To: design
Subject: Kick-off, mapping drone

Small survey firms, quarries and farm advisers want to map fields and pits themselves. Helicopter drones cover too little ground per charge, so we will offer a hand-launched, electric fixed-wing mapping drone in the 2 m class. We expect to build 60 a year. It is a middle-priced tool: cost matters, but a lost camera costs the owner more than a few extra parts.

What it has to do:

- Fly for one hour at 60 km/h on one charge.
- Carry the customer's camera, 0.45 kg, looking straight down. The body is 120 x 67 x 43 mm; the lens is 62 mm across and stands out 22.5 mm.
- Weigh 4.5 kg at take-off, so that one person can throw it.
- Span no more than 2.2 m. Packed for an estate car, nothing may be longer than 1.55 m.
- Stand a 4 g pull-up.
- Come down on turf or soil in a small clearing, with no runway, at 5 m/s or less. Neither camera nor lens may be harmed.
- Be able to start that descent at up to 90 km/h, in any attitude, and also when the supply to the control surfaces has failed.
- Be rigged, and have its batteries changed, by one person with at most two hand tools.
- Have one switch outside that makes motor and control surfaces dead while people handle it.

We are a small workshop for printed plastic and light wooden parts, with a little metalwork. Two limits are firm. We lay up no carbon or glass laminates, and no printed part may be longer than 340 mm.

Please come back with a layout, the numbers behind it, and a plain list of what falls short.

# The design

**Coming down in a clearing**

The landing shapes this aircraft more than the flying does, so I start there. A glide onto the belly at 60 km/h brings 0.5 x 4.5 kg x (16.7 m/s)² = 630 J along the ground and needs a strip. A parachute with 4.2 m² of drag area lowers 4.9 kg, which is where my weights are heading, at √(2 x 48 N / (1.225 x 4.2)) = 4.3 m/s. That leaves 45 J, or 1,800 N if the turf gives 25 mm. I take the parachute.

It costs me an opening load. A slider holds the canopy to 1.9 m² at first, and at 90 km/h that pulls 0.5 x 1.225 x 25² x 1.9 = 730 N. The riser loops round an 8 mm carbon rod in the fuselage, close to the balance point, so that the aircraft hangs level. Between cheeks 10 mm apart the rod sees 730 x 10 / 4 = 1.8 N m, or 36 MPa.

The canopy leaves through a door in the belly. A torsion spring gives 0.29 N m with the door shut, against 0.18 N m for door and pack upside down, so attitude does not matter. The latch is a servo arm under the door's lip, with a lever of about 130 mm to the hinge. The lip presses on it with about (290 + 180) / 130 = 3.6 N; with friction of 0.3 on a 26 mm arm that is 28 N mm, and the servo gives 250 continuously. It runs from a 5 V supply taken ahead of the power switch, so it works when the surfaces' supply is dead.

**A slim tube and a deep pod**

A camera 67 mm wide does not fit a slim fuselage. I could make the whole body wide, but only the camera, packs and parachute need the room. So a 52 mm tube carries motor, wing and tail, and a pod 140 mm deep and 162 wide hangs under it.

In the pod I first think of putting the packs ahead of the camera. That moves 1.01 kg forward by 155 mm and the balance point by 155 x 1.01 / 4.5 = 35 mm, while the usable range is about 15 mm. So the packs go over the camera: 12 mm of foam, 43 of camera, 3 of shelf, 3 of sled and 38 of pack make 99 mm above the tray. Sled and camera both leave through the nose hatch.

When the parachute opens, the packs and their sled, about 1.1 kg, push forward with 1.1 x 730 / 4.5 = 180 N. Two plywood side webs take this. The load enters each web by two tabs, 14 x 3 mm, so 90 N is 1.1 MPa of shear. In landing the belly's ribs and keels pass the load to tray, webs and shelf rails, and posts on the rails carry it up to the deck beside the packs.

The lens needs a shutter against soil. A door that slides 62 mm, driven by a servo on a 38 mm crank, covers the belly window. Its nose shuts under a lip, because turf presses it upward. The lens stands 10.4 mm above the shut door.

**The propeller reaches below the belly**

The motor is a direct-drive outrunner, rated at 0.9 N m, which at 5,650 rpm is about 530 W. The propeller is 444 mm across. A blade pointing down reaches 222 mm below the axis and the belly only 157, so a fixed propeller could meet the ground first. I use folding blades on an M6 shaft. The yoke, milled from 7075, stops them at 55° aft, where the tip lies about 138 mm below the axis.

The motor sits on a turned aluminium ring held by three radial screws, so both come out together once the three phase plugs are parted.

**A wing from 312 mm lengths**

A one-piece wing does not go into the car. Each half therefore plugs onto a 10 mm carbon joiner, with two pins against twist, one M5 screw and one electrical plug. At 4 g and 4.5 kg each half lifts 88 N, acting about 420 mm out. At the fuselage face, 35 mm out, the joiner sees 88 x 385 = 34 N m, or 345 MPa, well under half of the 1,000 or more that pultruded rod stands. Beyond the joiner's end the 14 x 12 spar takes about 25 N m, or 200 MPa.

The shells are the harder question. Laminates are ruled out, and moulding tools for so many large shells do not pay at 60 a year. I sinter them in PA12, with 0.8 mm skins on the wing, ribs and stringers against buckling, and bond them over the carbon. The printer asks for three lengths per side and a way out for powder from every hollow. I build from the tip inward, so that each length can be glued along straight ways from its open inner face before the next covers it.

The same idea serves the fuselage: nose, saddle, two boom lengths and fin, on a 20 x 18 carbon tube behind and four 3 mm rods in front. Flaps and ailerons are longer than the printer allows, so they are solid spruce wedges on aramid hinge strips. The pod's inner floors and walls are 3 mm plywood, cut by laser.

**Surfaces and their servos**

At 60 km/h I estimate 110 N mm at a flap, 60 at an aileron, 40 at the rudder and 80 at the tailplane. Wing servos give 400 N mm continuously and micro servos 300. The flap's load at 90 km/h is 2.25 times as much, about 250, and still fits. The tailplane moves as a whole, ±15°, on a 5 mm carbon rod in two plain bushes. Its servo sits in the saddle and works a bellcrank through a long carbon pushrod inside the backbone.

**Wiring and assembly**

Two 4S 5.4 Ah packs run in parallel, each behind a 40 A fuse; full throttle draws about 50 A, or 25 from each. The arming switch on the nose works a solid-state power switch, which cuts the motor and every servo except the latch's. Two 6 V, 5 A converters feed the surfaces, split so that one failure leaves one wing working.

The saddle comes first, then rods, backbone, boom, pushrod and fin; then nose and motor. The pod is filled on the bench. Its thin leads are plugged in while it is held 90 mm below the deck, and four screws and the rear clamp hold it. Wings, camera, packs and propeller go on last.

**Check against the brief**

- One hour at 60 km/h: missed as a working flight. 160 Wh at 150 W is 64 minutes to empty packs; with a fifth kept back it is 51. The packs must change to lithium-ion cells that hold 150 / 0.8 = 188 Wh in no more than today's 1.01 kg; whether such packs fit the sled and give 25 A each without too much loss of thrust has to be worked out, and the 150 W, so far an estimate, measured in flight.
- Camera: fits, straight down, 0.45 kg. Met.
- Take-off mass 4.5 kg: missed. My parts add up to about 4.9 kg before wiring. The printed wing shells must give way to light wooden ribs under film, with the nose sheeted in balsa against twist and the joiner tied to the same spars by plywood; whether that sheds the 0.4 kg and the wiring's weight has to be added up, and it costs bench hours and a fresh test in twist.
- Span 1,977 mm, and 1,373 mm for the longest packed piece: met.
- 4 g: the carbon holds it, also at 4.9 kg, with 376 MPa in the joiner and about 220 in the spar. The wooden wing and its bonds to the carbon are to be load-tested.
- Descent at 5 m/s or less: 4.3 by calculation, to be tested.
- Camera and lens unharmed: missed on hard, cloddy soil. In turf the door can rise 2.5 mm and the camera sinks about 4, out of 10.4. On hard soil the foam must take the camera's 4 J alone and gives 9; if a clod lifts the door as well, that makes 11.5 and the lens is struck. The lens must therefore stand higher over its door before the drop tests.
- Release at 90 km/h, in any attitude, without surface power: sized for it, to be tested.
- Two hand tools: met, with a 3 mm key for the wings and a 2 mm key for the hatch; propeller and tailplane stay on.
- One outside switch: met.
- Printed parts under 340 mm: met; the longest is the inner wing, 327, and once that is wooden the front boom, 322.
- No laminates laid up: met; all carbon is bought as tubes, rods and propeller blades.
- Cost: not costed; parts and bench hours have to be priced before release.

Some weak spots stay open. There is no skid, so stony ground will hurt the belly; whether quarry users always have turf or soil at hand is still to be asked. The riser runs round the tail under tape and must be taped afresh at each packing. Under the parachute no airstream holds the blades folded, so one that stops upright can hang down and touch first; the yoke needs light springs that fold them, which are not in the model yet. The right-hand converter would carry 4.9 of its 5 A with every servo stalled, so those currents must be measured. The extra mass also makes the throw harder, and static thrust is only about three quarters of the weight by estimate, so the launch needs early tests.

The model that follows still has the printed wing and the 5.4 Ah packs. I will not release it for building until the wooden wing, the new packs, the higher lens and the blades' springs are drawn in.

design.py (build123d, millimetres) builds the pieces and their assembly, and ends with product, the parts list, where each made piece names the folder of its shop programs. Its other words: bodies: what moves as one, the first standing still; joins: how the copies of a body hold; joints: a tree, each at 0 in the pose drawn; stops: copies that meet at the end of a range; loops: pins that close a linkage; springs: their two ends; cables: drawn only; order: each copy with the way it comes from, and how far; show: about six seconds of the product at work; yearly: how many are made in a year; spec: the ratings, loads, sizes and flows of such a product; drives: what moves each axis; tools: tool points with their payload; balances: it walks, flies, swims or balances. Part 1 of 4:

FILE: design.py
"""Fixed-wing mapping drone, 2 m span: folding tractor propeller, flaps and ailerons, all-moving tailplane, camera and parachute pod."""

import functools
import math
from bisect import bisect
from itertools import accumulate

from build123d import *

# x forward, y to the left wing, z up; the airframe's origin lies on the tube's axis, just ahead of the wing.

AXIS_HEIGHT = 221  # the lower blade's tip is the lowest point
SKIN = 0.8  # flying surfaces
GLUE = 0.3  # on the diameter of a bonded seat that is left as printed
FIT, RUN = 0.1, 0.2  # on the diameter of a drilled seat: a close one, and one that turns or plugs in
CLOSE = 0.05  # on the diameter of a drilled seat in the controls
PRESS = 0.04  # by which a plastic bush or a plug's nose is larger than its seat
PILOT = 1.8  # for ST2.2 tapping screws

# Fuselage
TUBE_D, TUBE_WALL, BOOM_WALL = 52, 1.6, 0.9
BORE_D = TUBE_D - 2 * TUBE_WALL
SPIGOT_D, SPIGOT_L = BORE_D - GLUE, 16
NOSE_X, SADDLE_X, BOOM_X = 228, 18, -290
BOOM_JOINT_X, FIN_JOINT_X = -596, -800
BOOM_ROWS = [(BOOM_X, 26), (-310, 24.8), (-335, 23.6), (-365, 22.5), (-400, 21.5), (BOOM_JOINT_X, 17.2), (-700, 14.9), (FIN_JOINT_X, 13.6)]  # x, radius
BANDS_X, BAND_W = (-448, BOOM_JOINT_X + 11, -725), 22
BACKBONE_D, BACKBONE_BORE, BACKBONE_X = 20, 18, (-840, -222)  # it ends in the saddle
LONGERON_D, LONGERON_R, LONGERON_ANGLES, LONGERON_X = 3, 22.7, (15, 165, -42, -138), (BOOM_X, 205)  # carbon rods along the tube's wall, which also clock nose and boom
TAIL_SPIGOT_L, BOOM_KEY_W, BOOM_KEY_H = 10, 3, 1.2  # a key in each joint behind clocks the tail
WING_BAND_X, WING_BAND_W, COLLAR_D = -190, 14, 53  # the collar is round the nose's end
FAIRLEAD_X, RISER_D = -110, 3  # the parachute's aramid riser enters over the balance point
ANCHOR_AT, ANCHOR_D, ANCHOR_L, ANCHOR_GAP = (-96, 0, -2), 8, 48, 10  # it is looped round a carbon rod, between two cheeks
COVER_X, COVER_W, COVER_TOP = (42, 205), 42, 31
COVER_SCREWS_X = (50, 198)
SWITCH_AT = (56, -TUBE_D / 2, -3)
SWITCH_SEAT, SWITCH_NUT = 6.6, (14, 2)  # its M12 x 1 panel nut lies in a pocket, inboard of the longerons
CONTROLLER_X, CONTROLLER_SIZE, NOSE_FLOOR_Z, NOSE_OPENING_X = 109, (70, 32, 10), -10, (72, 192)
BULLET_X, BULLETS_YZ = 178, ((13, -5), (0, 5), (-13, -5))  # the motor's three plugs lie under the cover
SLACK_X, SLACK_R = 203, 11  # a loop in each phase lead lets the motor come 70 out of the nose
SCOOP_AT, SCOOP_ROWS, SCOOP_WALL = (24, -3), [(208, 14, 10.2), (196, 12.5, 10), (176, 2.5, 8)], 1.2  # cooling air comes in on the left side; x and two half axes
OUTLET_X, OUTLET_W, OUTLET_PITCH = (62, 102), 3, 6  # and leaves through the cover's crown
POWER_SLOT_X, POWER_SLOT_Y, HARNESS_X = (35, 53), (-14, 4), (-150, -108)
LEAD_HOOK_Y, LEAD_HOOK_Z, MAIN_LEAD_D, PACK_LEAD_D = (-34, -24), -26.2, 4.2, 3.3  # a hook under the deck keeps the controller's leads over the packs' way
GPS_AT = (-256, 0, 17)
KEY_X, KEY_D = -20, 8  # peg that places the pod's deck, which is bonded to the tube

# Propeller drive
MOTOR_X, MOTOR_D, MOTOR_PCD = 230, 42.5, 25
RING_L, RING_CUP_D, RING_BORE_D, FIREWALL = 18, 47, 41, 3
RING_VENT_D, RING_VENT_R, RING_CENTRE_D, PHASE_ANGLES = 8, 14.5, 10, (-45, 45, -135)
RING_SCREW_X, RING_SCREW_ANGLES = NOSE_X - SPIGOT_L / 2, (60, 180, 300)
YOKE_X, YOKE_FRONT, YOKE_T, YOKE_W, YOKE_R, YOKE_HUB_D, YOKE_CORNER = 298, 5, 12, 14, 29, 18, 2.1  # its front face lies so far ahead of the blades' pins
SHAFT_D, SHAFT_END_X = 6, 330
BLADE_PIN_R, BLADE_ROOT_W, BLADE_ROOT_R, BLADE_LEAN, BLADE_HEEL, BLADE_SLOT_W = 24, 8, 4.5, 13, 6.2, 8.2
PROP_POSE, UPPER_BLADE_POSE, BLADE_FOLD = 6, 17, 55  # a folded blade clears the pod all round
FORK_DEPTH, STOP_TILT, STOP_START = 9.5, BLADE_FOLD - BLADE_LEAN, -1.5  # a ramp across the back of each fork stops the blade's shank
BLADE_ROWS = [(7, 7, 5.5, 70, 1.5), (18, 16, 5.5, 52, 6.5), (34, 25, 4.2, 38, 9.5), (70, 27, 3.4, 26, 9), (110, 25, 2.6, 20, 7),
              (150, 20, 1.9, 16, 5), (180, 13, 1.3, 14, 3), (198, 4, 0.7, 13, 1.5)]  # from the pin, chord, thickness, twist, lead

# Wing; its own frame lies in the flat underside
WING_Z, DIHEDRAL, ROOT_Y = 8, 3.3, 35
WING_ROWS = [(30, -9, 21.5), (180, -14, 20.7), (340, -28, 19.3), (500, -45, 17.4), (630, -62, 15.6), (740, -79, 14), (825, -100, 12.2),
             (895, -127, 10.3), (936, -153, 8.7), (962, -179, 6.2), (980, -206, 3.4), (990, -228, 1.2)]  # y, leading edge, thickness
TRAILING_X, TRAILING_SWEEP, TRAILING_T = -263, 0.027, 0.9
NOSE_RISE, FLAT_FROM = 0.028, 0.35  # of the chord
WING_JOINTS = (58, 370, 682, 993)
WING_SOLID_Y = 920  # the tip is solid
HINGE_X, HINGE_GAP, HINGE_BEVEL, STRIP_W, STRIP_T = -200, 1, 22, 24, 0.3
FLAP_Y, AILERON_Y, SURFACE_WEDGE = (59, 428), (430, 943), 0.17
RIBS = [(59.5, 3), (100, 2), (142, 3), (166, 1), (240, 1), (305, 1), (370, 3), (432, 1), (514, 2), (583, 3), (632, 1), (682, 3), (726, 1), (770, 1),
        (814, 1), (858, 2)]  # y, thickness
WEB_T, WEB_GAP_Y, WEB_HOLES_Y = 1, (204, 230), (608, 657)  # shear webs at the spars; the pitot's lead crosses in the gap
STRINGER_H = (3.5, 5)  # on the lower and the upper skin, which they keep from buckling
STRINGERS = [(0, -70, 58, 514), (0, -138, 58, 682), (0, -167, 58, 632), (1, -48, 58, 370), (1, -75, 142, 583), (1, -127, 58, 770), (1, -150, 58, 514),
             (1, -173, 58, 858)]  # skin, x, from, to
GLUE_WAY_D, GLUE_WAY_Z, GLUE_WAY_ASIDE = 3, 2.5, 2.2  # four ways round each spar, for a nozzle and a borescope
NOSE_VENT_AT = (-55, 10)  # x, z; lets the powder out of the cells ahead of the joiner
SPAR = (-102, 8.1, 14, 12, 41, 585)  # x, z, outside, bore, from, to
TIP_SPAR = (-150, 5.3, 8, 6, 511, 860)
JOINER_X, JOINER_Z, JOINER_D, JOINER_L = -84, 23.5, 10, 280
SLEEVE_D, SLEEVE_L = 14.4, 15  # the joiner's seat is all in the inner wing, whose sleeve reaches into the root rib
ROOT_PINS, ROOT_PIN_D = ((-30, 20), (-185, 16)), 4  # x, z
DOWEL_AT = (-186, 4.5)  # x, z at the wing's joints
TONGUE_X, TONGUE_Y, TONGUE_Z, TONGUE_W, TONGUE_PLAY, TONGUE_LEAD = -55, 22, (16.5, 24.5), 14, 0.3, 1
WING_SCREW_Z = 30.4
PLUG_X, PLUG_Z, PLUG_SIZE, SOCKET_FLOAT = -123, 19.5, (20, 11, 8), 1  # the socket is bedded in silicone, and gives to the plug
LEAD_X, LEAD_Z = -119, 8
PITOT_AT, PITOT_D = (-45, 240, 7.5), 8
LAMP_AT, LAMP_D, LAMP_L = (-140, 160), 6, 7

# Servos and linkages; a servo is length, thickness, height, axis from its end, depth of its tabs, arm
WING_SERVO, MICRO_SERVO = (30, 10, 32, 8, 10, 10), (23.5, 8, 17, 6, 6, 17)
TAB_T, TAB_L, SPLINE_D, ARM_PLANE, LEVER_T = 1.5, 5.5, 4.8, 3, 2
LONG_ARM_L, LONG_ARM_W, LONG_ARM_Z = 26, 7, (4, 6.5)  # the micro servo's long arm, from the servo's face
FLAP_BAY_Y, AILERON_BAY_Y, SERVO_X, SERVO_Z, ARM_REST = 180, 452, -146, 4, 20
FRAME_T, FRAME_RIM, FRAME_CORNER = 5, 6, 2
SERVO_COVER_X, SERVO_COVER_Y, SERVO_COVER_T = (-36, 44), (-13, 53), 0.8  # from the servo's arm
COVER_SLOT_W, COVER_SLOT_X = 7, -9
HORN_EYE, HORN_PEGS, HORN_PEG_D, HORN_FOOT = (-7, -12), (-10, -17), 3, ((-21, -5.5), 12)  # from the hinge line
CLEVIS_L, CLEVIS_PIN_D, CLEVIS_LEG_T, EYE_D = 22, 1.57, 0.5, 1.6  # a clevis has a pin of 0.062 inch
CLEVIS_LEG_L, CLEVIS_BARREL_D, CLEVIS_PIN_PROUD = 15, 3.2, 0.3  # its legs spring open over a lever
BAY_X, BAY_Y = (-30, 28), (-7, 41)  # the opening under a wing servo, from its arm

# Connectors are length, width and height of the fixed half, and the length of the plug's grip
XT60, AVIONICS_PLUG, SERVO_PLUG, SHUTTER_PLUG, COAX_PLUG = (16, 8, 16, 12), (14, 22, 9, 10), (16, 10.5, 4, 10), (10, 8, 4, 14), (10, 6, 6, 12)
COAX_NOSE = (3.6, 4)  # diameter and length
XT60_PITCH, BALANCE_PLUG = 7.2, (5.7, 17, 8)  # between an XT60's poles; a seven-pin JST XH
BULLET_D, BULLET_NOSE, BULLET_L = 5.5, (4, 8), (16, 10)  # a 4 mm bullet connector in its sleeve; lengths of socket and grip

# Tail
FIN_ROWS = [(-14.5, -850, -1024, 5), (-12.5, -845, -1032, 11), (-8, -843, -1037, 16), (0, -843, -1040, 19), (14, -848, -1041, 20), (24, -860, -1042, 20),
            (40, -865, -1042.5, 18.5), (71, -874, -1043, 16), (114, -887, -1041, 14), (151, -901, -1038, 12.5), (187, -919, -1035, 10.5),
            (219, -939, -1031, 8.5), (247, -962, -1028, 6.5), (263, -983, -1027, 4.5), (270, -1001, -1026, 3), (273, -1016, -1024, 1.6)]  # z, leading edge, trailing edge, thickness
FIN_STUB = [(FIN_JOINT_X, 13.6), (-850, 13), (-900, 10.6), (-950, 5)]
FIN_RIBS_Z, FIN_VENT = range(72, 223, 30), (3, 12)  # each cell has a way out for powder through the rudder post
FIN_TURN = 45  # in the printer
FIN_TAPES_Z, FIN_TAPE_L, FIN_BAND_X, TAPE_T = ((35, 52), (63, 81), (95, 115), (121, 140)), 28, (-851, -833), 0.4  # tape round the leading edge and the fin's root
FIN_HATCH_X, FIN_HATCH_Z, FIN_HATCH_T = (-967, -897), (-4, 33), 1.3
RUDDER_FOOT, RUDDER_RAKE, RUDDER_L, RUDDER_NOSE_D, RUDDER_PIN_D = (-982, 0, -5), 3.6, 251, 4.4, 1.5
RUDDER_HORN_Z, RUDDER_PAD_Y, RUDDER_SERVO_AT = 10, 6, (42, 1)
RUDDER_VENTS = [(0, -26, 8, 4), (RUDDER_L, -10, 8, 2.5)]  # powder is rodded and blown through from foot to top; z, x, length, width
TAIL_ROWS = [(10, -896, -991, 9.5), (45, -901, -1009, 9.5), (100, -912, -1012, 8.6), (147, -926, -1011, 7.4), (195, -942, -1008, 5.8),
             (227, -961, -1004, 4), (245, -978, -1001, 2.4), (255, -993, -999, 1)]  # y, leading edge, trailing edge, thickness
TAIL_PIVOT, TAIL_ROD_D, TAIL_ROD_L = (-925, 0, 52), 5, 150
TAIL_RAKE, RISER_GAP_X = ((-955, 10), (-1005, 15)), -978  # the root stands off the fin behind, where the riser passes up between them
TAIL_WINDOWS, TAIL_VENTS, VENT_D = [(-911, 16), (-937.5, 13), (-960, 11)], [(-956, 206), (-984, 206)], 4  # for powder: x and length in the root, x and y at the far end
BUSH_D, BUSH_L, BUSH_FLANGE, BUSH_SEAT_Y = 7, 5, (11, 1), 8.3  # flanged plain bushes 5 x 7 x 5
DRIVE_PIN_R, DRIVE_PIN_D, DRIVE_PIN_L, GROOVE_D, GROOVE_W = 24, 3, 70, 1.8, 2.15
LOCK_AT, LOCK_Z, LOCK_HOLE_D = (TAIL_PIVOT[0] - DRIVE_PIN_R + 2, 29), (-4.3, 3.4), 2.2  # an M2 screw through each half lies in a groove of the drive pin
TAIL_MOUTHS_Y = BUSH_SEAT_Y + BUSH_FLANGE[1] + 0.2, TAIL_ROWS[0][0]  # of the seats for rod and pin; the rod's has a collar, which runs on the bush's flange
BELLCRANK_EYE = (17, -53)  # from the pivot
ELEVATOR_SERVO_AT = (-185, 0, 12)
AERIAL_X, AERIAL_LEAN = -847, 7

# Pod; rows are x, half width, bottom, top, fullness above and below, height of the widest line
POD_ROWS = [(-351, 6, -38, -21, 2.2, 2.2, -29), (-340, 14, -50, -19, 2.4, 2.2, -32), (-319, 26, -70, -17, 2.6, 2.2, -35), (-285, 40, -99, -14, 2.8, 2.3, -38),
            (-250, 52, -126, -13, 2.9, 2.5, -41), (-218, 61, -142, -12, 3, 2.7, -44), (-180, 69, -151.5, -12, 3, 2.9, -46), (-145, 75, -156, -12, 3, 3.1, -47),
            (-95, 80, -159, -12, 3, 3.3, -48), (-35, 81, -160, -12, 3, 3.4, -48), (25, 78, -161, -12, 3, 3.4, -48), (55, 74, -157.5, -12, 3, 3.1, -48),
            (89, 65, -143.5, -13, 2.9, 2.8, -48), (117, 52, -120, -15, 2.7, 2.5, -47), (136, 38, -96, -18, 2.5, 2.3, -46), (148, 21, -70, -23, 2.3, 2.2, -44),
            (153, 7, -50, -32, 2.1, 2, -41)]
POD_TOP, POD_BELLY, POD_WALL, POD_SEAM_X, LAP = -17, -157, 1.2, -165, 5
LIP, DOOR_FRAME, DOOR_LAP = (1.4, 2.5), (1.3, 4), 4  # depths under the outer skin
SEAM = 0.5
FLANK_SEAM_X, FLANK_SEAM_Z = 41, (-134, -24)
POD_RIB_T, POD_RIB_DEPTH, KEEL_Y = 2, 6, 46  # ribs up the flanks, and two keels that carry the tray's edges
HATCH_OUTLINE = [(112, -5), (97, -72), (86, -96), (83, -118), (125, -152), (175, -152), (175, -5)]
HATCH_SCREW, HATCH_SEAT_Z, HATCH_LUG_Z, HATCH_LEAD, HATCH_EASE = (118, 33), -22, -25, 1.5, 0.4
DECK_X, DECK_W, DECK_Z, DECK_LAP = (-156, 74), 113, -23.5, (6, 8)
BEAMS_X = (18, -92)  # across the deck; the pod hangs from their ends
DECK_SCREWS, DECK_SEAT_Z = [(x, s * 52.5) for x in BEAMS_X for s in (1, -1)], -20.5
DECK_T, DECK_PLUGS_X, AVIONICS_Y, COAX_Y = 1.5, -126, 34, (-29, -41)  # sockets under the deck
FRONT_CLAMP_X, FRONT_CLAMP_Y, REAR_CLAMP_X, REAR_CLAMP_Y, CLAMP_FOOT = (-3, 39), 35, (-286, -265), 32, (POD_TOP, -12.4)
LINER_W, LINER_T, LINER_SQUEEZE, LINER_ANGLE = 15, 2, 0.6, 110  # foam in each clamp keeps the tube tight in the pod's groove
CHUTE_OUTLINE = [(-365, -52), (-229, -52), (-201, -102), (-203, -170), (-365, -170)]
CHUTE_SCREWS = [(-281, -44), (-223, -52), (-195, -102), (-195, -132)]
DOOR_PANEL, DOOR_PANEL_T = [(-330, -77), (-254, -77), (-240, -86), (-229, -105), (-226, -170), (-330, -170)], 0.4  # stands proud on the door
CORD_SCREW, FLANK_BOSS_D, FLANK_BOSS_L = (-247, -61), 6, 7.2
CHUTE_PIVOT, CHUTE_SWING, DOOR_PIN_D, DOOR_PIN_L = (-326, 0, -53), 135, 3, 32  # the open door lies 35 above the belly
KNUCKLE_W, KNUCKLE_R, LEAF_L, CHEEK_R = 22.5, 8, 22, 9.5
LEAF_T, LEAF_PAD_T = 12, 4  # the leaf, and the door's skin round it behind the pack, take the blow on the stop
# Free, the spring's legs stand 245 degrees apart: 290 N mm shut, against 180 of pack and door upside down, and 95 on the stop
SPRING_WIRE, SPRING_D, SPRING_COILS, SPRING_PITCH, SPRING_LEG, ARBOR_SIZE = 1.3, 12, 10, 1.35, 18, (8, 3.2, 15)
CHUTE_LEG_ANGLES, SPRING_TURNS = (CHUTE_SWING - 180, 0), SPRING_COILS + CHUTE_SWING / 360  # with the door shut
PACK_X, PACK_W, PACK_TOP, PACK_R, PACK_SLOPE, PACK_FALL, RISER_NOTCH = -302, 88, -33, 91, 6, 120, (-308, 0, -50.5)
BULKHEAD_X, BRACKET_SCREWS = -199, [(y, -126) for y in (-20, 9)]  # y, z; driven from the parachute bay
LATCH_AT, LATCH_TILT, LATCH_DEPTH = (-186, 0, -150.5), 13, 3.2
WINDOW_X, WINDOW_SIZE, LENS_X = 6, (96, 54), 20
LENS_DOOR_X, LENS_DOOR_W, LENS_DOOR_T, LENS_TRAVEL = (-49, 57), 60, 1.5, 62
DOOR_BACK_T, DOOR_BACK_INSET, NOSE_LIP_LAP, NOSE_LIP_T = 1.5, 3.5, 2.5, 2  # the turf presses on the door: it is thicker between its guides, and shuts under a lip
FLOOR_T, BELLY_RIBS, BELLY_RIB_Y = 2, 6, 35  # the floor that the door slides on, and the ribs that brace it on each side
CROSS_RIBS_X, CROSS_RIB_H = (-118, -145), 15  # across the belly, behind that floor
FLOOR_Z = POD_BELLY + FLOOR_T
GUIDE_X, GUIDE_SIZE, GUIDE_Z = -36, (130, 7, 1.5), FLOOR_Z + 2.2
PLY, TRAY_X, TRAY_W, TRAY_Z, PILLAR_L = 3, (-148, 66), 96, -131, 55
SHELF_Z = TRAY_Z + PILLAR_L + PLY
PILLARS = [(x, s * 43.5) for x in (61, -99.5) for s in (1, -1)]
SLED_X, SLED_W, SLED_Z, KEEPER_H = (-103.5, 66), 89.4, SHELF_Z + PLY, 3.5
SLED_TAIL_W, SLED_TAPER_X, SLED_EAR_X, SLED_TONGUE = 81.4, (-92, -76), 52, (90, 28)  # it is pulled out by its tongue
RAIL_X, RAIL_H, RAIL_TABS_X, RAIL_TAB_L = (-93, SLED_EAR_X - 0.3), 16, (-60, 20), 20  # rails stiffen the shelf's arms and guide the sled
RAIL_POST_W, RAIL_POST_Z = 14, -29.5  # posts just under the deck's beams pass the landing down beside the packs
SHELF_WINDOW_X, SHELF_WINDOW_W, STOP_TABS_Y, STOP_TAB_W = -64, 71, (-14, 14), 16
POD_FRAME_X, FRAME_TABS_Y, FRAME_TAB_W = -74, (2, 30), 14
SIDE_WEB_X, TRAY_TABS_X, SHELF_TABS_X, SIDE_TAB_L = (POD_FRAME_X + PLY, RAIL_X[1]), (-52, 20), (-34, -6), 14  # each web takes 90 N from the packs when the parachute opens
SIDE_HOLE_AT, SIDE_HOLE_D = (-56, -90), 18  # the shutter's lead and plug pass
CRANK_AT, CRANK_R, CRANK_T, CRANK_PIN_D = (POD_FRAME_X - TAB_T / 2, -33, TRAY_Z + 0.2), 38, 3, 5
# The bed is closed-cell polyethylene, 45 kg/m3: it takes the camera's 4 J at 4.3 m/s in 9 mm, and the lens stands 10.4 over its door
CAMERA_X, CAMERA_SIZE, LENS_D, LENS_L, CUSHION_T, PAD_T = -1, (120, 67, 43), 62, 22.5, 12, 4  # a 16 mm pancake lens
CUSHION_W, CAMERA_STRAP_X, SHUTTER_AT = 80, -23, (CAMERA_X + CAMERA_SIZE[0] / 2, -22, -94)
BATTERY_X, BATTERY_SIZE, STRAPS_X, STRAP_W, STRAP_SLOT_Y = -21, (150, 40, 38), (-52, 14), 16, (32.5, 41.5)
STOPS_X = [BATTERY_X - BATTERY_SIZE[0] / 2 - PLY, BATTERY_X + BATTERY_SIZE[0] / 2]
BALANCE_AT = (12, -62)  # y, z; each pack's balance plug is parked on its front
CHIN_X, CHIN_RIB_T, CHIN_RIB_Y, CHIN_RIB_Z = 80, 3, (-29, 32), -117  # a rib inside the hatch, under the ways of sled and camera, has a plug and a fuse on each face
PACK_PLUG_AT, PACK_PLUG_LEAN, TIE_W = (32, -114.5), 30, 3.6  # y, z of the plugs' shoulders
HOLDER_AT, HOLDER_SIZE, HOLDER_LEAD_H, FUSE_SIZE, FUSE_DEPTH = (-13, -132), (10, 28, 17), 3, (5, 19, 12), 5  # y, z; ATO blade fuses
SENSOR_AT, POWER_SWITCH_AT, FEED_FUSE_AT, MAIN_SOCKET_X = (19, -114), (-27, -113), (-50, -65), 43.5  # x, z, outside the right web and rail
SENSOR_SIZE, POWER_SWITCH_SIZE, FEED_FUSE_SIZE = (22, 20, 10), (22, 30, 12), (24, 12, 7)
BOARD_X, BOARD_SIZE, BOARD_HOLES, SPACER_L = -126, (42, 96, 1.6), (35, 44.5), 3  # six holes at these pitches
WING_HEADER, TAIL_HEADER = (-17, 10), (9.5, 10)  # pin 1 on the board: left wing and elevator; right wing and rudder lie opposite
LENS_HEADER, SHUTTER_HEADER, SIGNAL_HEADER, SUPPLY_PLUG = (-8, -44.3), (6, -44.3), (-8, 0), (2.5, 44.3)
AUTOPILOT_X, RADIO_X = -106, -139

X, Y, Z = Vector(1, 0, 0), Vector(0, 1, 0), Vector(0, 0, 1)
CUT, KEEP = Mode.SUBTRACT, Mode.INTERSECT
WINGS = {s: Pos(0, 0, WING_Z) * Rot(s * DIHEDRAL, 0, 0) for s in (1, -1)}
RUDDER = Pos(RUDDER_FOOT) * Rot(0, -RUDDER_RAKE, 0)
LATCH = Pos(LATCH_AT) * Rot(0, LATCH_TILT, 0)
PACK = Pos(CORD_SCREW[0] + 2, 0, PACK_TOP) * Rot(0, -PACK_SLOPE, 0)
PACK_PLUG = Pos(CHIN_X, *PACK_PLUG_AT) * Rot(-PACK_PLUG_LEAN, 0, 0) * Plane(x_dir=-Z, z_dir=-Y, origin=(0, 0, 0)).location
CRANK_REST = math.degrees(math.asin(LENS_TRAVEL / 2 / CRANK_R))
CRANK_SWING = round(2 * CRANK_REST, 1)
YOKE_SLOT_X = CRANK_AT[0] + LENS_TRAVEL / 2


# Features


def block(x, y, z, mode=Mode.ADD):
    """A box between two values along each axis."""
    with Locations(tuple(sum(span) / 2 for span in (x, y, z))):
        Box(*(abs(b - a) for a, b in (x, y, z)), mode=mode)


def boss(start, way, d, length, mode=Mode.ADD):
    """A round from start along way."""
    with Locations(Plane(start, z_dir=way)):
        Cylinder(d / 2, length, align=(Align.CENTER, Align.CENTER, Align.MIN), mode=mode)


def bore(start, way, d, length, lead=0.0):
    """A hole from start along way, with a lead-in."""
    boss(start, way, d, length, CUT)
    if lead:
        with Locations(Plane(start, z_dir=way)):
            Cone(d / 2 + lead, d / 2, lead, align=(Align.CENTER, Align.CENTER, Align.MIN), mode=CUT)


def around(centre, size):
    return centre - size / 2, centre + size / 2


def polar(r, angle):
    return r * math.cos(math.radians(angle)), r * math.sin(math.radians(angle))


def facing(at, way, x_dir=None):
    """The place of a part whose z points along way."""
    return Plane(at, x_dir=x_dir, z_dir=way).location


def point(place, at=(0, 0, 0)):
    return (place * Pos(at)).position


def heading(place, way):
    return point(place, way) - place.position


def side_prism(outline, grow=0.0, width=300):
    """An outline in x and z, drawn across the aircraft."""
    with BuildPart() as prism:
        with BuildSketch(Plane.XZ):
            Polygon(*outline, align=None)
            if grow:
                offset(amount=grow, kind=Kind.INTERSECTION)
        extrude(amount=width / 2, both=True)
    return prism.part


def plan_prism(x, width, corner, z):
    """A rounded rectangle on the centre line, between two heights."""
    with BuildPart() as prism:
        with BuildSketch(Plane.XY.offset(z[0])):
            with Locations((sum(x) / 2, 0)):
                RectangleRounded(x[1] - x[0], width, corner)
        extrude(amount=z[1] - z[0])
    return prism.part


# Lofted bodies


def even(rows, count):
    """Rows at even steps, on curves that pass through the given ones and never overshoot them."""
    steps = [math.hypot(b[0] - a[0], max(abs(v - u) for u, v in zip(a[1:4], b[1:4]))) for a, b in zip(rows, rows[1:])]
    rates = [[(v - u) / h for u, v in zip(a, b)] for a, b, h in zip(rows, rows[1:], steps)]
    slopes = [rates[0], *([2 * p * q / (p + q) if p * q > 0 else 0 for p, q in zip(a, b)] for a, b in zip(rates, rates[1:])), rates[-1]]
    out = []
    for i in range(count):
        s, k = i * sum(steps) / (count - 1), 0
        while k < len(steps) - 1 and s > steps[k]:
            s, k = s - steps[k], k + 1
        t, h = s / steps[k], steps[k]
        out.append([(1 + 2 * t) * (1 - t) ** 2 * a + t * (1 - t) ** 2 * h * p + t * t * (3 - 2 * t) * b + t * t * (t - 1) * h * q
                    for a, b, p, q in zip(rows[k], rows[k + 1], slopes[k], slopes[k + 1])])
    return out


def row_at(rows, station):
    """The row at a station between two others."""
    k = bisect([row[0] for row in rows], station)
    a, b = rows[k - 1], rows[k]
    return [u + (v - u) * (station - a[0]) / (b[0] - a[0]) for u, v in zip(a, b)]


def foil_point(row, u, face, flat):
    """On the lower (0) or upper (1) face at u of the chord: NACA four-digit thickness, symmetric or over a flat underside."""
    y, leading, trailing, thick = row
    t = 10 * thick * (0.2969 * u**0.5 - 0.126 * u - 0.3516 * u**2 + 0.2843 * u**3 - 0.1036 * u**4) + TRAILING_T * u
    low = NOSE_RISE * (leading - trailing) * max(0, 1 - (u / FLAT_FROM) ** 0.5) ** 2 if flat else -t / 2
    return Vector(leading + (trailing - leading) * u, y, low + face * t)


def foil(row, flat=False):
    """An aerofoil across y."""
    upper = [-k / 9 for k in range(9, -1, -1)]
    lower = [k / 5 * FLAT_FROM**0.5 for k in range(1, 6)] if flat else [k / 9 for k in range(1, 10)]
    points = [foil_point(row, s * s, s < 0, flat) for s in upper + lower]
    ends = [points[-1], *([foil_point(row, 1, 0, flat)] if flat else []), points[0]]
    return Wire([Edge.make_spline(points, parameters=upper + lower), *(Edge.make_line(a, b) for a, b in zip(ends, ends[1:]))])


def foil_room(row, wall, flat=False):
    """The hollow of an aerofoil, from just behind its nose to where its skins run together."""
    chord, thick = row[1] - row[2], row[3]
    first, last = (max(1.25 * wall / thick, (2.5 * wall / chord) ** 0.5)), (1 - min(1.9 * wall / thick, 0.5)) ** 0.5
    faces = []
    for face in (0, 1):
        points = []
        for s in (first + (last - first) * k / 7 for k in range(8)):
            p, q = foil_point(row, s * s, face, flat), foil_point(row, s * s + 0.001, face, flat)
            points.append(p + Z * (1 - 2 * face) * wall * (q - p).length / (p.X - q.X))
        faces.append(Edge.make_spline(points, parameters=list(range(8))))
    low, high = faces
    return Wire([low, Edge.make_line(low @ 1, high @ 1), high, Edge.make_line(high @ 0, low @ 0)])


def trailing_x(y):
    return TRAILING_X + TRAILING_SWEEP * y


WING_SECTIONS = [(y, leading, trailing_x(y), thick) for y, leading, thick in even(WING_ROWS, 26)]
FIN_SECTIONS, TAIL_SECTIONS = even(FIN_ROWS, 32), even(TAIL_ROWS, 14)


@functools.cache
def wing_body():
    return Solid.make_loft([foil(row, True) for row in WING_SECTIONS])


@functools.cache
def wing_room():
    """Inside the skins, ahead of the rear web."""
    with BuildPart() as room:
        add(Solid.make_loft([foil_room(row, SKIN, True) for row in WING_SECTIONS if row[0] < WING_SOLID_Y]))
        add(hinge_cut(1.1, (0, 1000)), mode=CUT)
    return room.part


def hinge_cut(web, span):
    """All behind the rear web, which leans forward so that the surfaces can rise."""
    x, lean = HINGE_X + HINGE_GAP / 2 + web, math.tan(math.radians(HINGE_BEVEL))
    return Pos(0, sum(span) / 2) * side_prism([(x - 5 * lean, -5), (x + 25 * lean, 25), (-300, 25), (-300, -5)], width=span[1] - span[0])


@functools.cache
def fin_body():
    return Solid.make_loft([Plane.XZ * foil(row) for row in FIN_SECTIONS])


@functools.cache
def fin_room(wall=0.9):
    return Solid.make_loft([Plane.XZ * foil_room(row, wall) for row in (FIN_ROWS[2], *(row for row in FIN_SECTIONS if -3 < row[0] < 245))])


def pod_section(x, half, bottom, top, above, below, mid):
    """The pod's outline across x; a fullness of 2 is an ellipse."""
    edges = []
    for high, power in ((top - mid, above), (bottom - mid, below)):
        turns = [k * math.pi / 400 for k in range(401)]
        fine = [Vector(x, half * math.copysign(abs(math.cos(t)) ** (2 / power), math.cos(t)), mid + high * (math.sin(t) ** (2 / power) if 0 < k < 400 else 0)) for k, t in enumerate(turns)]
        run = [0, *accumulate((b - a).length for a, b in zip(fine, fine[1:]))]
        spots = [(bisect(run, s := run[-1] * k / 12) - 1, s) for k in range(1, 12)]
        points = [fine[0], *(fine[i] + (fine[i + 1] - fine[i]) * ((s - run[i]) / (run[i + 1] - run[i])) for i, s in spots), fine[-1]]
        ways = [Vector(0, 0, way * high).normalized() * (run[-1] / 12) for way in (1, -1)]
        edges.append(Edge.make_spline(points, ways, parameters=list(range(13)), scale=False))
    return Wire(edges)


@functools.cache
def pod_loft(depth=0.0):
    """The pod's skin, or the surface that lies so deep under it."""
    rows, inner = even(POD_ROWS, 30), []
    for k, row in enumerate(rows):
        a, b = rows[max(k - 1, 0)], rows[min(k + 1, len(rows) - 1)]
        half, bottom, top = (row[i] + way * depth * math.hypot(1, (b[i] - a[i]) / (b[0] - a[0])) for i, way in ((1, -1), (2, 1), (3, -1)))
        if not depth or 0 < k < len(rows) - 1 and min(half, top - row[6], row[6] - bottom) > 4:
            inner.append((row[0], half, bottom, top, *row[4:]))
    return Solid.make_loft([pod_section(*row) for row in inner])


@functools.cache
def pod_body(depth=0.0):
    """The same with the flat belly and top, and the groove that the tube lies in."""
    with BuildPart() as body:
        add(pod_loft(depth))
        block((-400, 200), (-100, 100), (POD_BELLY + depth, POD_TOP - depth), KEEP)
        boss((-400, 0, 0), X, TUBE_D + 2 * depth, 600, CUT)
    return body.part


@functools.cache
def on_pod(x, z, side):
    """The place on the pod's flank, with z pointing out."""
    hits = [(p, face.normal_at(p)) for face in pod_loft().faces() for p, _ in face.find_intersection_points(Axis((x, 0, z), (0, side, 0))) if p.Y * side > 0]
    return facing(*hits[0])


# Servos, and where they sit


def servo_holes(size):
    """The two tab holes, in the servo's frame: z is the output's axis and the case hangs below."""
    length, _, _, axis, tabs, _ = size
    return [(axis + TAB_L / 2, 0, -tabs), (axis - length - TAB_L / 2, 0, -tabs)]


def bay(y, side=1):
    """A wing servo's place in the wing's frame: lying flat, its output inboard."""
    return facing((SERVO_X, side * (y + ARM_PLANE), SERVO_Z), -side * Y, X)


ELEVATOR_SERVO = facing(Vector(ELEVATOR_SERVO_AT) - Y * ARM_PLANE, Y, X)
RUDDER_SERVO = RUDDER * facing((*RUDDER_SERVO_AT, RUDDER_HORN_Z + ARM_PLANE), -Z, X)
LATCH_SERVO = LATCH * facing((0, 0, LATCH_DEPTH), -Z, Y)
LENS_SERVO = facing(CRANK_AT, -Z, -Y)


def servo_screws(place, size, way):
    """Where the screws bear on the tabs, driven in from that way."""
    return [facing(point(place, hole) + way * TAB_T / 2, way) for hole in servo_holes(size)]


# Fuselage


def power_slot(y):
    """Through the nose's floor and the deck, for the controller's leads and their plug"""
    return Pos(0, sum(y) / 2) * plan_prism(POWER_SLOT_X, y[1] - y[0], 4, (-35, -13))


def at_longerons():
    """In a sketch across the tube, with x pointing outward."""
    return Locations(*[Rot(0, 0, angle) * Pos(LONGERON_R, 0) for angle in LONGERON_ANGLES])


def longeron_beads(x, mode=Mode.ADD):
    """Beads on the tube's wall, open along their inner side, where thin epoxy is run in"""
    with BuildPart() as beads:
        with BuildSketch(Plane.YZ.offset(x[0])), at_longerons():
            Polygon((-1.7, -2.3), (1.9, -4.3), (1.9, 4.3), (-1.7, 2.3), align=None)
            Rectangle(LONGERON_D, LONGERON_D - 0.4, align=(Align.MAX, Align.CENTER), mode=CUT)
        extrude(amount=x[1] - x[0])
    add(beads.part, mode=mode)


def longeron_holes(x):
    for angle in LONGERON_ANGLES:
        bore((x[0], *polar(LONGERON_R, angle)), X, LONGERON_D + GLUE, x[1] - x[0])


def longeron_slots(x):
    """Through a spigot, which the longerons key"""
    with BuildPart() as slots:
        with BuildSketch(Plane.YZ.offset(x)), at_longerons():
            Rectangle(2 * LONGERON_D, LONGERON_D + GLUE)
        extrude(amount=SPIGOT_L)
    return slots.part


def scoop_form(wall):
    with BuildPart() as form:
        for x, out, high in SCOOP_ROWS:
            with BuildSketch(Plane.YZ.offset(x)), Locations(SCOOP_AT):
                Ellipse(out - wall, high - wall)
        loft()
    return form.part


def make_nose():
    mouth, (switch_x, _, switch_z), (flats, thick) = SCOOP_ROWS[0][0], SWITCH_AT, SWITCH_NUT
    seat_y, cradle = SWITCH_SEAT - TUBE_D / 2, (BULLET_X - BULLET_L[0] + 2, BULLET_X - 2)
    with BuildPart() as nose:
        boss((SADDLE_X, 0, 0), X, TUBE_D, NOSE_X - SADDLE_X)
        boss((SADDLE_X - SPIGOT_L, 0, 0), X, SPIGOT_D, SPIGOT_L)
        chamfer(nose.edges().sort_by(Axis.X)[0], 0.5)
        boss((NOSE_X, 0, 0), -X, COLLAR_D, SPIGOT_L)
        add(scoop_form(0) - scoop_form(SCOOP_WALL))
        bore((NOSE_X, 0, 0), -X, BORE_D, NOSE_X - SADDLE_X - 3, 0.4)
        bore((SADDLE_X - SPIGOT_L, 0, 0), X, SPIGOT_D - 3, SPIGOT_L + 3)
        block((mouth - 24, mouth - 2), (20, TUBE_D / 2), (NOSE_FLOOR_Z + 0.5, 1.5), CUT)  # under the scoop
        longeron_beads((SADDLE_X, LONGERON_X[1]))
        floor_w = 2 * math.sqrt((BORE_D / 2 + 0.5) ** 2 - (NOSE_FLOOR_Z - 1.2) ** 2)
        block((NOSE_OPENING_X[0], BULLET_X), around(0, floor_w), (NOSE_FLOOR_Z - 1.2, NOSE_FLOOR_Z))  # floor for the controller
        for y, z in BULLETS_YZ:  # cradles for the phase sockets
            block(cradle, around(y, BULLET_D - 1), (NOSE_FLOOR_Z, z))
            bore((cradle[0], y, z), X, BULLET_D + FIT, BULLET_L[0])
        add(plan_prism(NOSE_OPENING_X, 34, 6, (10, 40)), mode=CUT)  # under the cover
        for x in COVER_SCREWS_X:
            boss((x, 0, 20), Z, 6, 5)
            bore((x, 0, 30), -Z, PILOT, 11)
        boss(SWITCH_AT, Y, 16, SWITCH_SEAT)
        block(around(switch_x, flats + 4), (-BORE_D / 2 - 0.3, seat_y + thick), around(switch_z, 8))  # cheeks that keep the switch's nut from turning
        with BuildSketch(Plane((switch_x, seat_y, switch_z), x_dir=Z, z_dir=Y)):
            RegularPolygon((flats + GLUE) / 2, 6, major_radius=False)
        extrude(amount=thick, mode=CUT)
        bore(SWITCH_AT, Y, 12.2, SWITCH_SEAT)
        longeron_holes((SADDLE_X, LONGERON_X[1]))
        add(longeron_slots(SADDLE_X - SPIGOT_L), mode=CUT)
        add(power_slot(POWER_SLOT_Y), mode=CUT)
        for angle in RING_SCREW_ANGLES:
            out = heading(Rot(angle, 0, 0), Z)
            bore(X * RING_SCREW_X + out * 20, out, 3.4, 10)
            bore(X * RING_SCREW_X + out * (COLLAR_D / 2 - 0.2), out, 6.2, 2)
    return nose.part


def make_nose_cover():
    with BuildPart() as cover:
        crown = 23  # radius
        boss((COVER_X[0], 0, COVER_TOP - crown), X, 2 * crown, COVER_X[1] - COVER_X[0])
        fillet(cover.edges().filter_by(GeomType.CIRCLE), 3)
        add(plan_prism(COVER_X, COVER_W, 6, (10, 40)), mode=KEEP)
        boss((0, 0, 0), X, TUBE_D, NOSE_X, CUT)
        boss((COVER_SCREWS_X[0] + 5, 0, COVER_TOP - crown), X, 2 * crown - 3, COVER_SCREWS_X[1] - COVER_SCREWS_X[0] - 10, CUT)
        for x in COVER_SCREWS_X:
            bore((x, 0, 20), Z, 2.4, 15)
            bore((x, 0, COVER_TOP - 3), Z, 4.8, 5)
        with BuildSketch(Plane.XY.offset(COVER_TOP + 1)), Locations((sum(OUTLET_X) / 2, 0)), GridLocations(0, OUTLET_PITCH, 1, 3):
            SlotOverall(OUTLET_X[1] - OUTLET_X[0], OUTLET_W)
        extrude(amount=-6, mode=CUT)
    return cover.part


def make_saddle():
    root = (0, *WING_SECTIONS[0][1:])
    lift = Pos(0, 0, WING_Z + ROOT_Y * math.tan(math.radians(DIHEDRAL)))
    anchor, end, beads = Vector(ANCHOR_AT), BACKBONE_X[1], (BOOM_X + SPIGOT_L + 0.5, SADDLE_X - SPIGOT_L - 0.5)
    band = around(WING_BAND_X, WING_BAND_W)
    cheek = [(anchor.X - 6, anchor.Z), (anchor.X + 6, anchor.Z), (JOINER_X + 6, JOINER_Z), (JOINER_X + 6, 35), (FAIRLEAD_X - 5, 35), (FAIRLEAD_X - 5, 23)]
    with BuildPart() as room:
        boss((BOOM_X, 0, 0), X, BORE_D, SADDLE_X - BOOM_X)
        extrude(lift * Face(foil_room(root, 1.3, True)), ROOT_Y - 2.5, dir=Y, both=True)
        longeron_beads(beads, CUT)
        for x, inward in zip(beads, (X, -X)):  # a ring behind each spigot keeps its glue in the joint
            add(facing(X * x, inward) * tube(TUBE_D, BORE_D - 2, 1.5), mode=CUT)
        boss((end + 1.5, 0, 0), -X, BACKBONE_D + 3.3, SPIGOT_L + 1.5, CUT)  # socket for the backbone, in a bulkhead
        block((end - 1.5, end + 1.5), (-30, 30), (-30, 11), CUT)
        for s in (1, -1):  # the anchor's cheeks tie it to the joiner, the fairlead and the roof
            boss(anchor + Y * s * ANCHOR_GAP / 2, s * Y, ANCHOR_D + 5, 25, CUT)
            add(Pos(0, s * (ANCHOR_GAP / 2 + 1.5)) * side_prism(cheek, width=3), mode=CUT)
        for seat in servo_screws(ELEVATOR_SERVO, MICRO_SERVO, -Z):
            boss(seat.position + Z * TAB_T, Z, 5, 20, CUT)
        for s in (1, -1):  # blocks for the wings' tongues
            block(around(TONGUE_X, 18), (s * 13, s * ROOT_Y), (TONGUE_Z[0] - 1.8, 35), CUT)
        block(around(GPS_AT[0], 20), (-9, 9), (GPS_AT[2] + 3.5, 30), CUT)  # pad for the satellite receiver
    with BuildPart() as saddle:
        boss((BOOM_X, 0, 0), X, TUBE_D, SADDLE_X - BOOM_X)
        boss((band[0], 0, 0), X, TUBE_D + 1.4, WING_BAND_W)
        block(band, (-40, 40), (-40, POD_TOP + 0.5), CUT)
        boss((band[0], 0, 0), X, TUBE_D, WING_BAND_W)
        block(band, (-ROOT_Y, ROOT_Y), around(lift.position.Z, 2 * TAPE_T))  # the band runs on under the stubs
        extrude(lift * Face(foil(root, True)), ROOT_Y, dir=Y, both=True)  # wing stubs
        add(room.part, mode=CUT)
        bore((SADDLE_X, 0, 0), -X, BORE_D, 1, 0.4)
        bore((BOOM_X, 0, 0), X, BORE_D, 1, 0.4)
        longeron_holes(beads)
        bore((end - SPIGOT_L, 0, 0), X, BACKBONE_D + GLUE, SPIGOT_L, 0.5)
        bore((end, 0, 0), X, BACKBONE_BORE, 2)
        boss((JOINER_X, -ROOT_Y, JOINER_Z), Y, JOINER_D + 4, 2 * ROOT_Y)
        block(around(JOINER_X, 3), around(0, 2 * ROOT_Y - 2), (JOINER_Z, 31))
        bore(anchor + Y * TUBE_D / 2, -Y, ANCHOR_D + GLUE, ANCHOR_L + 0.7)
        boss((FAIRLEAD_X, 0, 22), Z, 12, 8.4)
        bore((FAIRLEAD_X, 0, 31.5), -Z, 6, 10, 1.6)
        pocket = TONGUE_W + 0.8, TONGUE_Z[1] - TONGUE_Z[0] + 2 * TONGUE_PLAY
        for s in (1, -1):
            block(around(TONGUE_X, pocket[0]), (s * 14.5, s * ROOT_Y), around(sum(TONGUE_Z) / 2, pocket[1]), CUT)
            with BuildSketch(Plane((TONGUE_X, s * ROOT_Y, sum(TONGUE_Z) / 2), x_dir=X, z_dir=-s * Y)):
                Rectangle(*(side + 2 * TONGUE_LEAD for side in pocket))
            extrude(amount=TONGUE_LEAD, taper=45, mode=CUT)
            bore((TONGUE_X, s * TONGUE_Y, 35), -Z, 5.5, 22)
            bore((TONGUE_X, s * TONGUE_Y, WING_SCREW_Z), Z, 11.4, 5)
            with Locations(facing((TONGUE_X, s * TONGUE_Y, WING_SCREW_Z), -Z)):
                Cone(5.6, 2.5, 3.1, align=(Align.CENTER, Align.CENTER, Align.MIN), mode=CUT)
            for x, z in ROOT_PINS:
                boss((x, s * ROOT_Y, z), -s * Y, 7.5, 10)
                bore((x, s * ROOT_Y, z), -s * Y, ROOT_PIN_D + RUN, 11, 0.4)
            wide, deep, high = PLUG_SIZE
            block(around(PLUG_X, wide + 3.4), (s * (ROOT_Y - deep - 1.5), s * ROOT_Y), around(PLUG_Z, high + 3.4))
            block(around(PLUG_X, wide + SOCKET_FLOAT), (s * (ROOT_Y - deep), s * ROOT_Y), around(PLUG_Z, high + SOCKET_FLOAT), CUT)
            block(around(PLUG_X, wide - 4), (s * 20, s * ROOT_Y), around(PLUG_Z, high - 2), CUT)
            bore((JOINER_X, s * ROOT_Y, JOINER_Z), -s * Y, JOINER_D + RUN, ROOT_Y, 0.5)
        for seat in servo_screws(ELEVATOR_SERVO, MICRO_SERVO, -Z):
            bore(seat.position + Z * TAB_T, Z, PILOT, 7)
        add(plan_prism((ELEVATOR_SERVO_AT[0] - 32, HARNESS_X[1]), 28, 8, (-40, -15)), mode=CUT)  # servo access and cable way
        bore((KEY_X, 0, -30), Z, KEY_D + GLUE, 10)
    return saddle.part


def boom_radius(x):
    return next(r0 + (r1 - r0) * (x - x0) / (x1 - x0) for (x0, r0), (x1, r1) in zip(BOOM_ROWS, BOOM_ROWS[1:]) if x >= x1)


def tail_spigot_d(x):
    return 2 * (boom_radius(x) - BOOM_WALL) - GLUE


def boom_keyway(x):
    """In the top of the spigot that starts at x"""
    block((x, x + TAIL_SPIGOT_L), around(0, BOOM_KEY_W + RUN), around(tail_spigot_d(x) / 2, 2 * BOOM_KEY_H + 1), CUT)


def boom_length(front, rear, spigot_d, spigot_l):
    """A length of the boom: tapered skin, bands, a spigot in front, a key behind, and rings that are bonded to the backbone."""
    rows = [row for row in BOOM_ROWS if rear <= row[0] <= front]
    with BuildPart() as boom:
        with BuildSketch():
            Polygon(*rows, *[(x, r - BOOM_WALL) for x, r in rows[::-1]], align=None)
            for x in (x for x in BANDS_X if rear < x < front):
                ends = around(x, BAND_W)
                Polygon(*[(e, boom_radius(e) - 0.5) for e in ends], *[(e, boom_radius(e) + 0.5) for e in ends[::-1]], align=None)
            seat = (BACKBONE_D + GLUE) / 2
            for x in (front - 1, (front + rear) / 2 + 30):
                with Locations((x, seat)):
                    Rectangle(2, boom_radius(x) - seat - 0.5, align=(Align.CENTER, Align.MIN))
            Polygon((front, spigot_d / 2 - 1.4), (front + spigot_l, spigot_d / 2 - 1.4), (front + spigot_l, spigot_d / 2 - 0.4), (front + spigot_l - 0.4, spigot_d / 2), (front, spigot_d / 2), align=None)
            with Locations((front, seat)):
                Rectangle(spigot_l, 1.2, align=(Align.MIN, Align.MIN))
        revolve(axis=Axis.X)
        inside = boom_radius(rear) - BOOM_WALL
        block((rear, rear + TAIL_SPIGOT_L - 0.5), around(0, BOOM_KEY_W), (inside - BOOM_KEY_H, inside + BOOM_WALL / 2))
    return boom.part


def make_front_boom():
    with BuildPart() as boom:
        add(boom_length(BOOM_X, BOOM_JOINT_X, SPIGOT_D, SPIGOT_L))
        add(longeron_slots(BOOM_X), mode=CUT)
    return boom.part


def make_rear_boom():
    with BuildPart() as boom:
        add(boom_length(BOOM_JOINT_X, FIN_JOINT_X, tail_spigot_d(BOOM_JOINT_X), TAIL_SPIGOT_L))
        boom_keyway(BOOM_JOINT_X)
    return boom.part

def make_motor_ring():
    """Along z, from the shoulder that meets the nose. It sits dry on three screws, and comes out with the motor."""
    seat = MOTOR_X - NOSE_X
    with BuildPart() as ring:
        with BuildSketch(Plane.XZ):
            Polygon((RING_CENTRE_D / 2, seat), (RING_CUP_D / 2, seat), (RING_CUP_D / 2, RING_L), (COLLAR_D / 2 - 0.5, RING_L), (COLLAR_D / 2, RING_L - 0.5), (COLLAR_D / 2, 0),
                    (SPIGOT_D / 2, 0), (SPIGOT_D / 2, 0.5 - SPIGOT_L), (SPIGOT_D / 2 - 0.5, -SPIGOT_L), (RING_BORE_D / 2, -SPIGOT_L),
                    (RING_BORE_D / 2, seat - FIREWALL), (RING_CENTRE_D / 2, seat - FIREWALL), align=None)
        revolve(axis=Axis.Z)
        with PolarLocations(MOTOR_PCD / 2, 4):
            Hole(1.7)
        with PolarLocations(RING_VENT_R, 4, 45):
            Hole(RING_VENT_D / 2)  # cooling air and phase leads
        for angle in RING_SCREW_ANGLES:
            out = Vector(*polar(1, angle))
            bore(out * (RING_BORE_D / 2 - 2) + Z * (RING_SCREW_X - NOSE_X), out, 3, 10)
    return ring.part


def yoke_outline():
    with BuildSketch() as outline:
        RectangleRounded(2 * YOKE_R, YOKE_W, 1)
        Circle(YOKE_HUB_D / 2)
        fillet([v for v in outline.vertices() if abs(v.X) < YOKE_HUB_D / 2 and abs(v.Y) > 1], 4)
        Circle(SHAFT_D / 2 + 0.05, mode=CUT)
    return outline.sketch


def make_yoke():
    """The shaft along z, the blades along x; their pins lie at z = 0."""
    with BuildPart() as yoke:
        with BuildSketch(Plane.XY.offset(YOKE_FRONT)):
            add(yoke_outline())
        extrude(amount=-YOKE_T)
        for blade_pin in (Rot(0, 0, turn) * Pos(BLADE_PIN_R, 0) for turn in (0, 180)):
            fork, stop = blade_pin * Pos(-BLADE_HEEL, 0, YOKE_FRONT - FORK_DEPTH), blade_pin * Rot(0, STOP_TILT, 0) * Pos(STOP_START, 0, -BLADE_ROOT_R)
            for floor in (fork, stop):
                with BuildSketch(Plane(floor)):
                    RectangleRounded(20, BLADE_SLOT_W, YOKE_CORNER, align=(Align.MIN, Align.CENTER))
                extrude(amount=20, mode=CUT)
            bore(blade_pin.position - Y * YOKE_W, Y, 3.1, 2 * YOKE_W)
    return yoke.part


def make_clamp_liner():
    """Over the top of the tube"""
    with BuildPart() as liner:
        with BuildSketch(Plane.XY.rotated((90 - LINER_ANGLE / 2, 0, 0))) as section:
            with Locations((0, TUBE_D / 2 - LINER_SQUEEZE)):
                Rectangle(LINER_W, LINER_T, align=(Align.CENTER, Align.MIN))
        revolve(section.sketch, Axis.X, LINER_ANGLE)
    return liner.part


def tube_clamp(x, screw_y, screw_d, arches):
    """A strap over the tube, drawn down onto the pod by a screw in each foot; arches are x span, half width, height."""
    with BuildPart() as clamp:
        for span, half, high in arches:
            with BuildSketch(Plane.YZ.offset(span[0])):
                Ellipse(half, high)
                split(bisect_by=Plane.XZ, keep=Keep.BOTTOM)
                Rectangle(2 * half, -CLAMP_FOOT[0], align=(Align.CENTER, Align.MAX))
            extrude(amount=span[1] - span[0])
        add(plan_prism(around(sum(x) / 2, 16), 2 * screw_y + 2.5 * screw_d, 4, CLAMP_FOOT))
        boss((x[0], 0, 0), X, TUBE_D, x[1] - x[0], CUT)
        block(x, around(0, TUBE_D), (-30, 0), CUT)
        add(Pos(sum(x) / 2, 0) * make_clamp_liner(), mode=CUT)
        for s in (1, -1):
            bore((sum(x) / 2, s * screw_y, -20), Z, screw_d + 0.5, 10)
    return clamp.part


def make_front_clamp():
    rear, front = FRONT_CLAMP_X
    return tube_clamp(FRONT_CLAMP_X, FRONT_CLAMP_Y, 4, [((rear, SADDLE_X), 29.5, 36), ((SADDLE_X, front), 28.5, 33)])


def make_rear_clamp():
    return tube_clamp(REAR_CLAMP_X, REAR_CLAMP_Y, 3, [(REAR_CLAMP_X, 28.8, 29)])


# Wing


def spar_hole(spar):
    x, z, d, _, start, end = spar
    return Solid.make_cylinder((d + GLUE) / 2, end - start + 1, Plane((x, start - 0.5, z), z_dir=Y))


def glue_ways(spar, span):
    """Straight from a wing length's inner face, along both sides of the spar's seams with the lower skin and with the upper web."""
    x, z, d, _, _, end = spar
    reach, ends = d / 2 + GLUE_WAY_D / 3, (span[0] - 1, min(end, span[1]) + 0.5)
    rows = [row_at(WING_SECTIONS, y) for y in ends]
    roofs = [foil_point(row, (row[1] - x) / (row[1] - row[2]), 1, True).Z - SKIN - GLUE_WAY_D / 2 - 0.4 for row in rows]
    upper = [min(roof, z + math.sqrt(reach**2 - GLUE_WAY_ASIDE**2)) for roof in roofs]
    with BuildPart() as ways:
        for heights in ((GLUE_WAY_Z, GLUE_WAY_Z), upper):
            for s in (1, -1):
                mouth, far = (Vector(x + s * math.sqrt(reach**2 - (high - z) ** 2), y, high) for y, high in zip(ends, heights))
                boss(mouth, far - mouth, GLUE_WAY_D, (far - mouth).length)
    return ways.part


def stringer(face, x, span):
    """A blade on the lower (0) or upper (1) skin."""
    rows = [row_at(WING_SECTIONS, y) for y in span]
    tops = [foil_point(row, (row[1] - x) / (row[1] - row[2]), face, True).Z + (1 - 2 * face) * (SKIN + STRINGER_H[face]) for row in rows]
    with BuildPart() as blade:
        with BuildSketch(Plane.YZ.offset(x)):
            Polygon(*zip(span, tops), *[(y, (-5, 30)[face]) for y in span[::-1]], align=None)
        extrude(amount=SKIN / 2, both=True)
    return blade.part


def joiner_line():
    """The level joiner, in the wing's frame: its middle and its heading."""
    back = WINGS[1].inverse()
    return point(back, (JOINER_X, 0, JOINER_Z)), heading(back, Y)


def sleeve_axis():
    """Where the joiner's sleeve leaves the inner wing, in the wing's frame."""
    middle, along = joiner_line()
    return Vector(JOINER_X, WING_JOINTS[0], (middle + along * (WING_JOINTS[0] - SLEEVE_L / 2)).Z)


def sleeve_mouth():
    """How far from the joiner's middle its seat begins."""
    middle, along = joiner_line()
    return (WING_JOINTS[0] - SLEEVE_L - middle.Y) / along.Y


@functools.cache
def wing_length(k):
    """The left wing between two of its joints: skins, stringers, rear web, ribs, servo bays."""
    span = WING_JOINTS[k], WING_JOINTS[k + 1]
    bays = [y for y in (FLAP_BAY_Y, AILERON_BAY_Y) if span[0] < y < span[1]]
    middle, along = joiner_line()
    with BuildPart() as framing:
        for face, x, start, end in STRINGERS:
            if start < span[1] and end > span[0]:
                add(stringer(face, x, (max(start, span[0]), min(end, span[1]))))
        for y in bays:
            block([SERVO_X + x for x in BAY_X], [y + v for v in BAY_Y], (-5, 12), CUT)
            for x, _, _ in servo_holes(WING_SERVO):
                block(around(SERVO_X + x, 4), (y + ARM_PLANE + 1, y + 39), (SERVO_Z + TAB_T / 2 + FRAME_T, 30))  # seats of the servo frame
        for y, t in (rib for rib in RIBS if span[0] <= rib[0] <= span[1]):
            block((-300, 0), around(y, t), (-5, 30))
        for (x, z, d, *_), ends in ((SPAR, (0, WEB_GAP_Y[0])), (SPAR, (WEB_GAP_Y[1], SPAR[5])), (TIP_SPAR, (TIP_SPAR[4] + 3, RIBS[-1][0]))):
            block(around(x, WEB_T), ends, (z + (d + GLUE) / 2 + 0.1, 30))  # each spar is bonded to the lower skin and to this web
        block(around(SPAR[0], 22), (SPAR[5] - 12, SPAR[5] + 2), (-5, 30))  # sockets that stop the spars' ends
        for y in TIP_SPAR[4:]:
            block(around(TIP_SPAR[0], 15), around(y, 5), (-5, 30))
        block(around(SPAR[0], WEB_T), (SPAR[5], WING_JOINTS[2]), (-5, 30))
        for y in span:
            boss((DOWEL_AT[0], y - 10, DOWEL_AT[1]), Y, 5.5, 20)
        if k == 0:
            boss(middle, along, JOINER_D + 2.6, JOINER_L / 2 + 5)
            block(around(JOINER_X, 2), (0, JOINER_L / 2), (-5, 30))
            block((SPAR[0] - 2, JOINER_X + 3), (JOINER_L / 2 - 12, JOINER_L / 2 + 2), (-5, 30))  # leads the joiner's end into the spar
            boss((*LAMP_AT, -1), Z, LAMP_D + 3, LAMP_L - 1)
            block((PITOT_AT[0] - 2, 0), around(PITOT_AT[1], PITOT_D + 5), (-5, 30))  # solid nose, which the left wing has bored for the pitot
    with BuildPart() as room:
        add(wing_room())
        block((-300, 0), span, (-5, 30), KEEP)
        add(framing.part, mode=CUT)
    with BuildPart() as ways:
        for spar in (spar for spar in (SPAR, TIP_SPAR) if spar[4] < span[1] and spar[5] > span[0]):
            add([spar_hole(spar), glue_ways(spar, span)])
        for y in (y for y in span if y < WING_JOINTS[-1]):
            boss((DOWEL_AT[0], y - 8.5, DOWEL_AT[1]), Y, 3 + GLUE, 17)  # blind, so that the dowel stays in the joint
        boss((LEAD_X, 0, LEAD_Z), Y, 10, WING_JOINTS[2] + 10)  # leads, and the way out for powder
        boss((NOSE_VENT_AT[0], 0, NOSE_VENT_AT[1]), Y, 7, JOINER_L / 2 + 5)
        boss((-168, WING_JOINTS[2] - 10, 5), Y, 5, RIBS[-1][0] - WING_JOINTS[2] + 20)
        for y in WEB_HOLES_Y:
            boss((SPAR[0] - 2, y, SPAR[1]), X, 6, 4)  # powder
        for y in bays:
            add(Pos(0, y + sum(BAY_Y) / 2) * plan_prism([SERVO_X + x for x in BAY_X], BAY_Y[1] - BAY_Y[0], 3, (-2, 2)))
    with BuildPart() as wing:
        add(wing_body())
        block((-300, 0), span, (-5, 30), KEEP)
        add(hinge_cut(0, (0, AILERON_Y[1] + 1)), mode=CUT)
        add(room.part, mode=CUT)
        add(ways.part, mode=CUT)
        if k == 0:
            boss(sleeve_axis(), -Y, SLEEVE_D, SLEEVE_L)
            mouth = sleeve_mouth() - 0.4
            bore(middle + along * mouth, along, JOINER_D + RUN, JOINER_L / 2 + 0.3 - mouth, 1)
            with Locations(facing(middle + along * (JOINER_L / 2 + 0.3), along)):  # the drill's point
                Cone((JOINER_D + RUN) / 2, 0.5, 2.8, align=(Align.CENTER, Align.CENTER, Align.MIN), mode=CUT)
            bore((*LAMP_AT, 0), Z, LAMP_D + GLUE, LAMP_L)
    return wing.part


def make_left_inner_wing():
    with BuildPart() as wing:
        add(wing_length(0))
        bore(PITOT_AT, X, PITOT_D + GLUE, 40)
        bore(PITOT_AT, -X, 5, 25)
    return wing.part


def make_left_middle_wing():
    return wing_length(1)


def make_left_outer_wing():
    return wing_length(2)
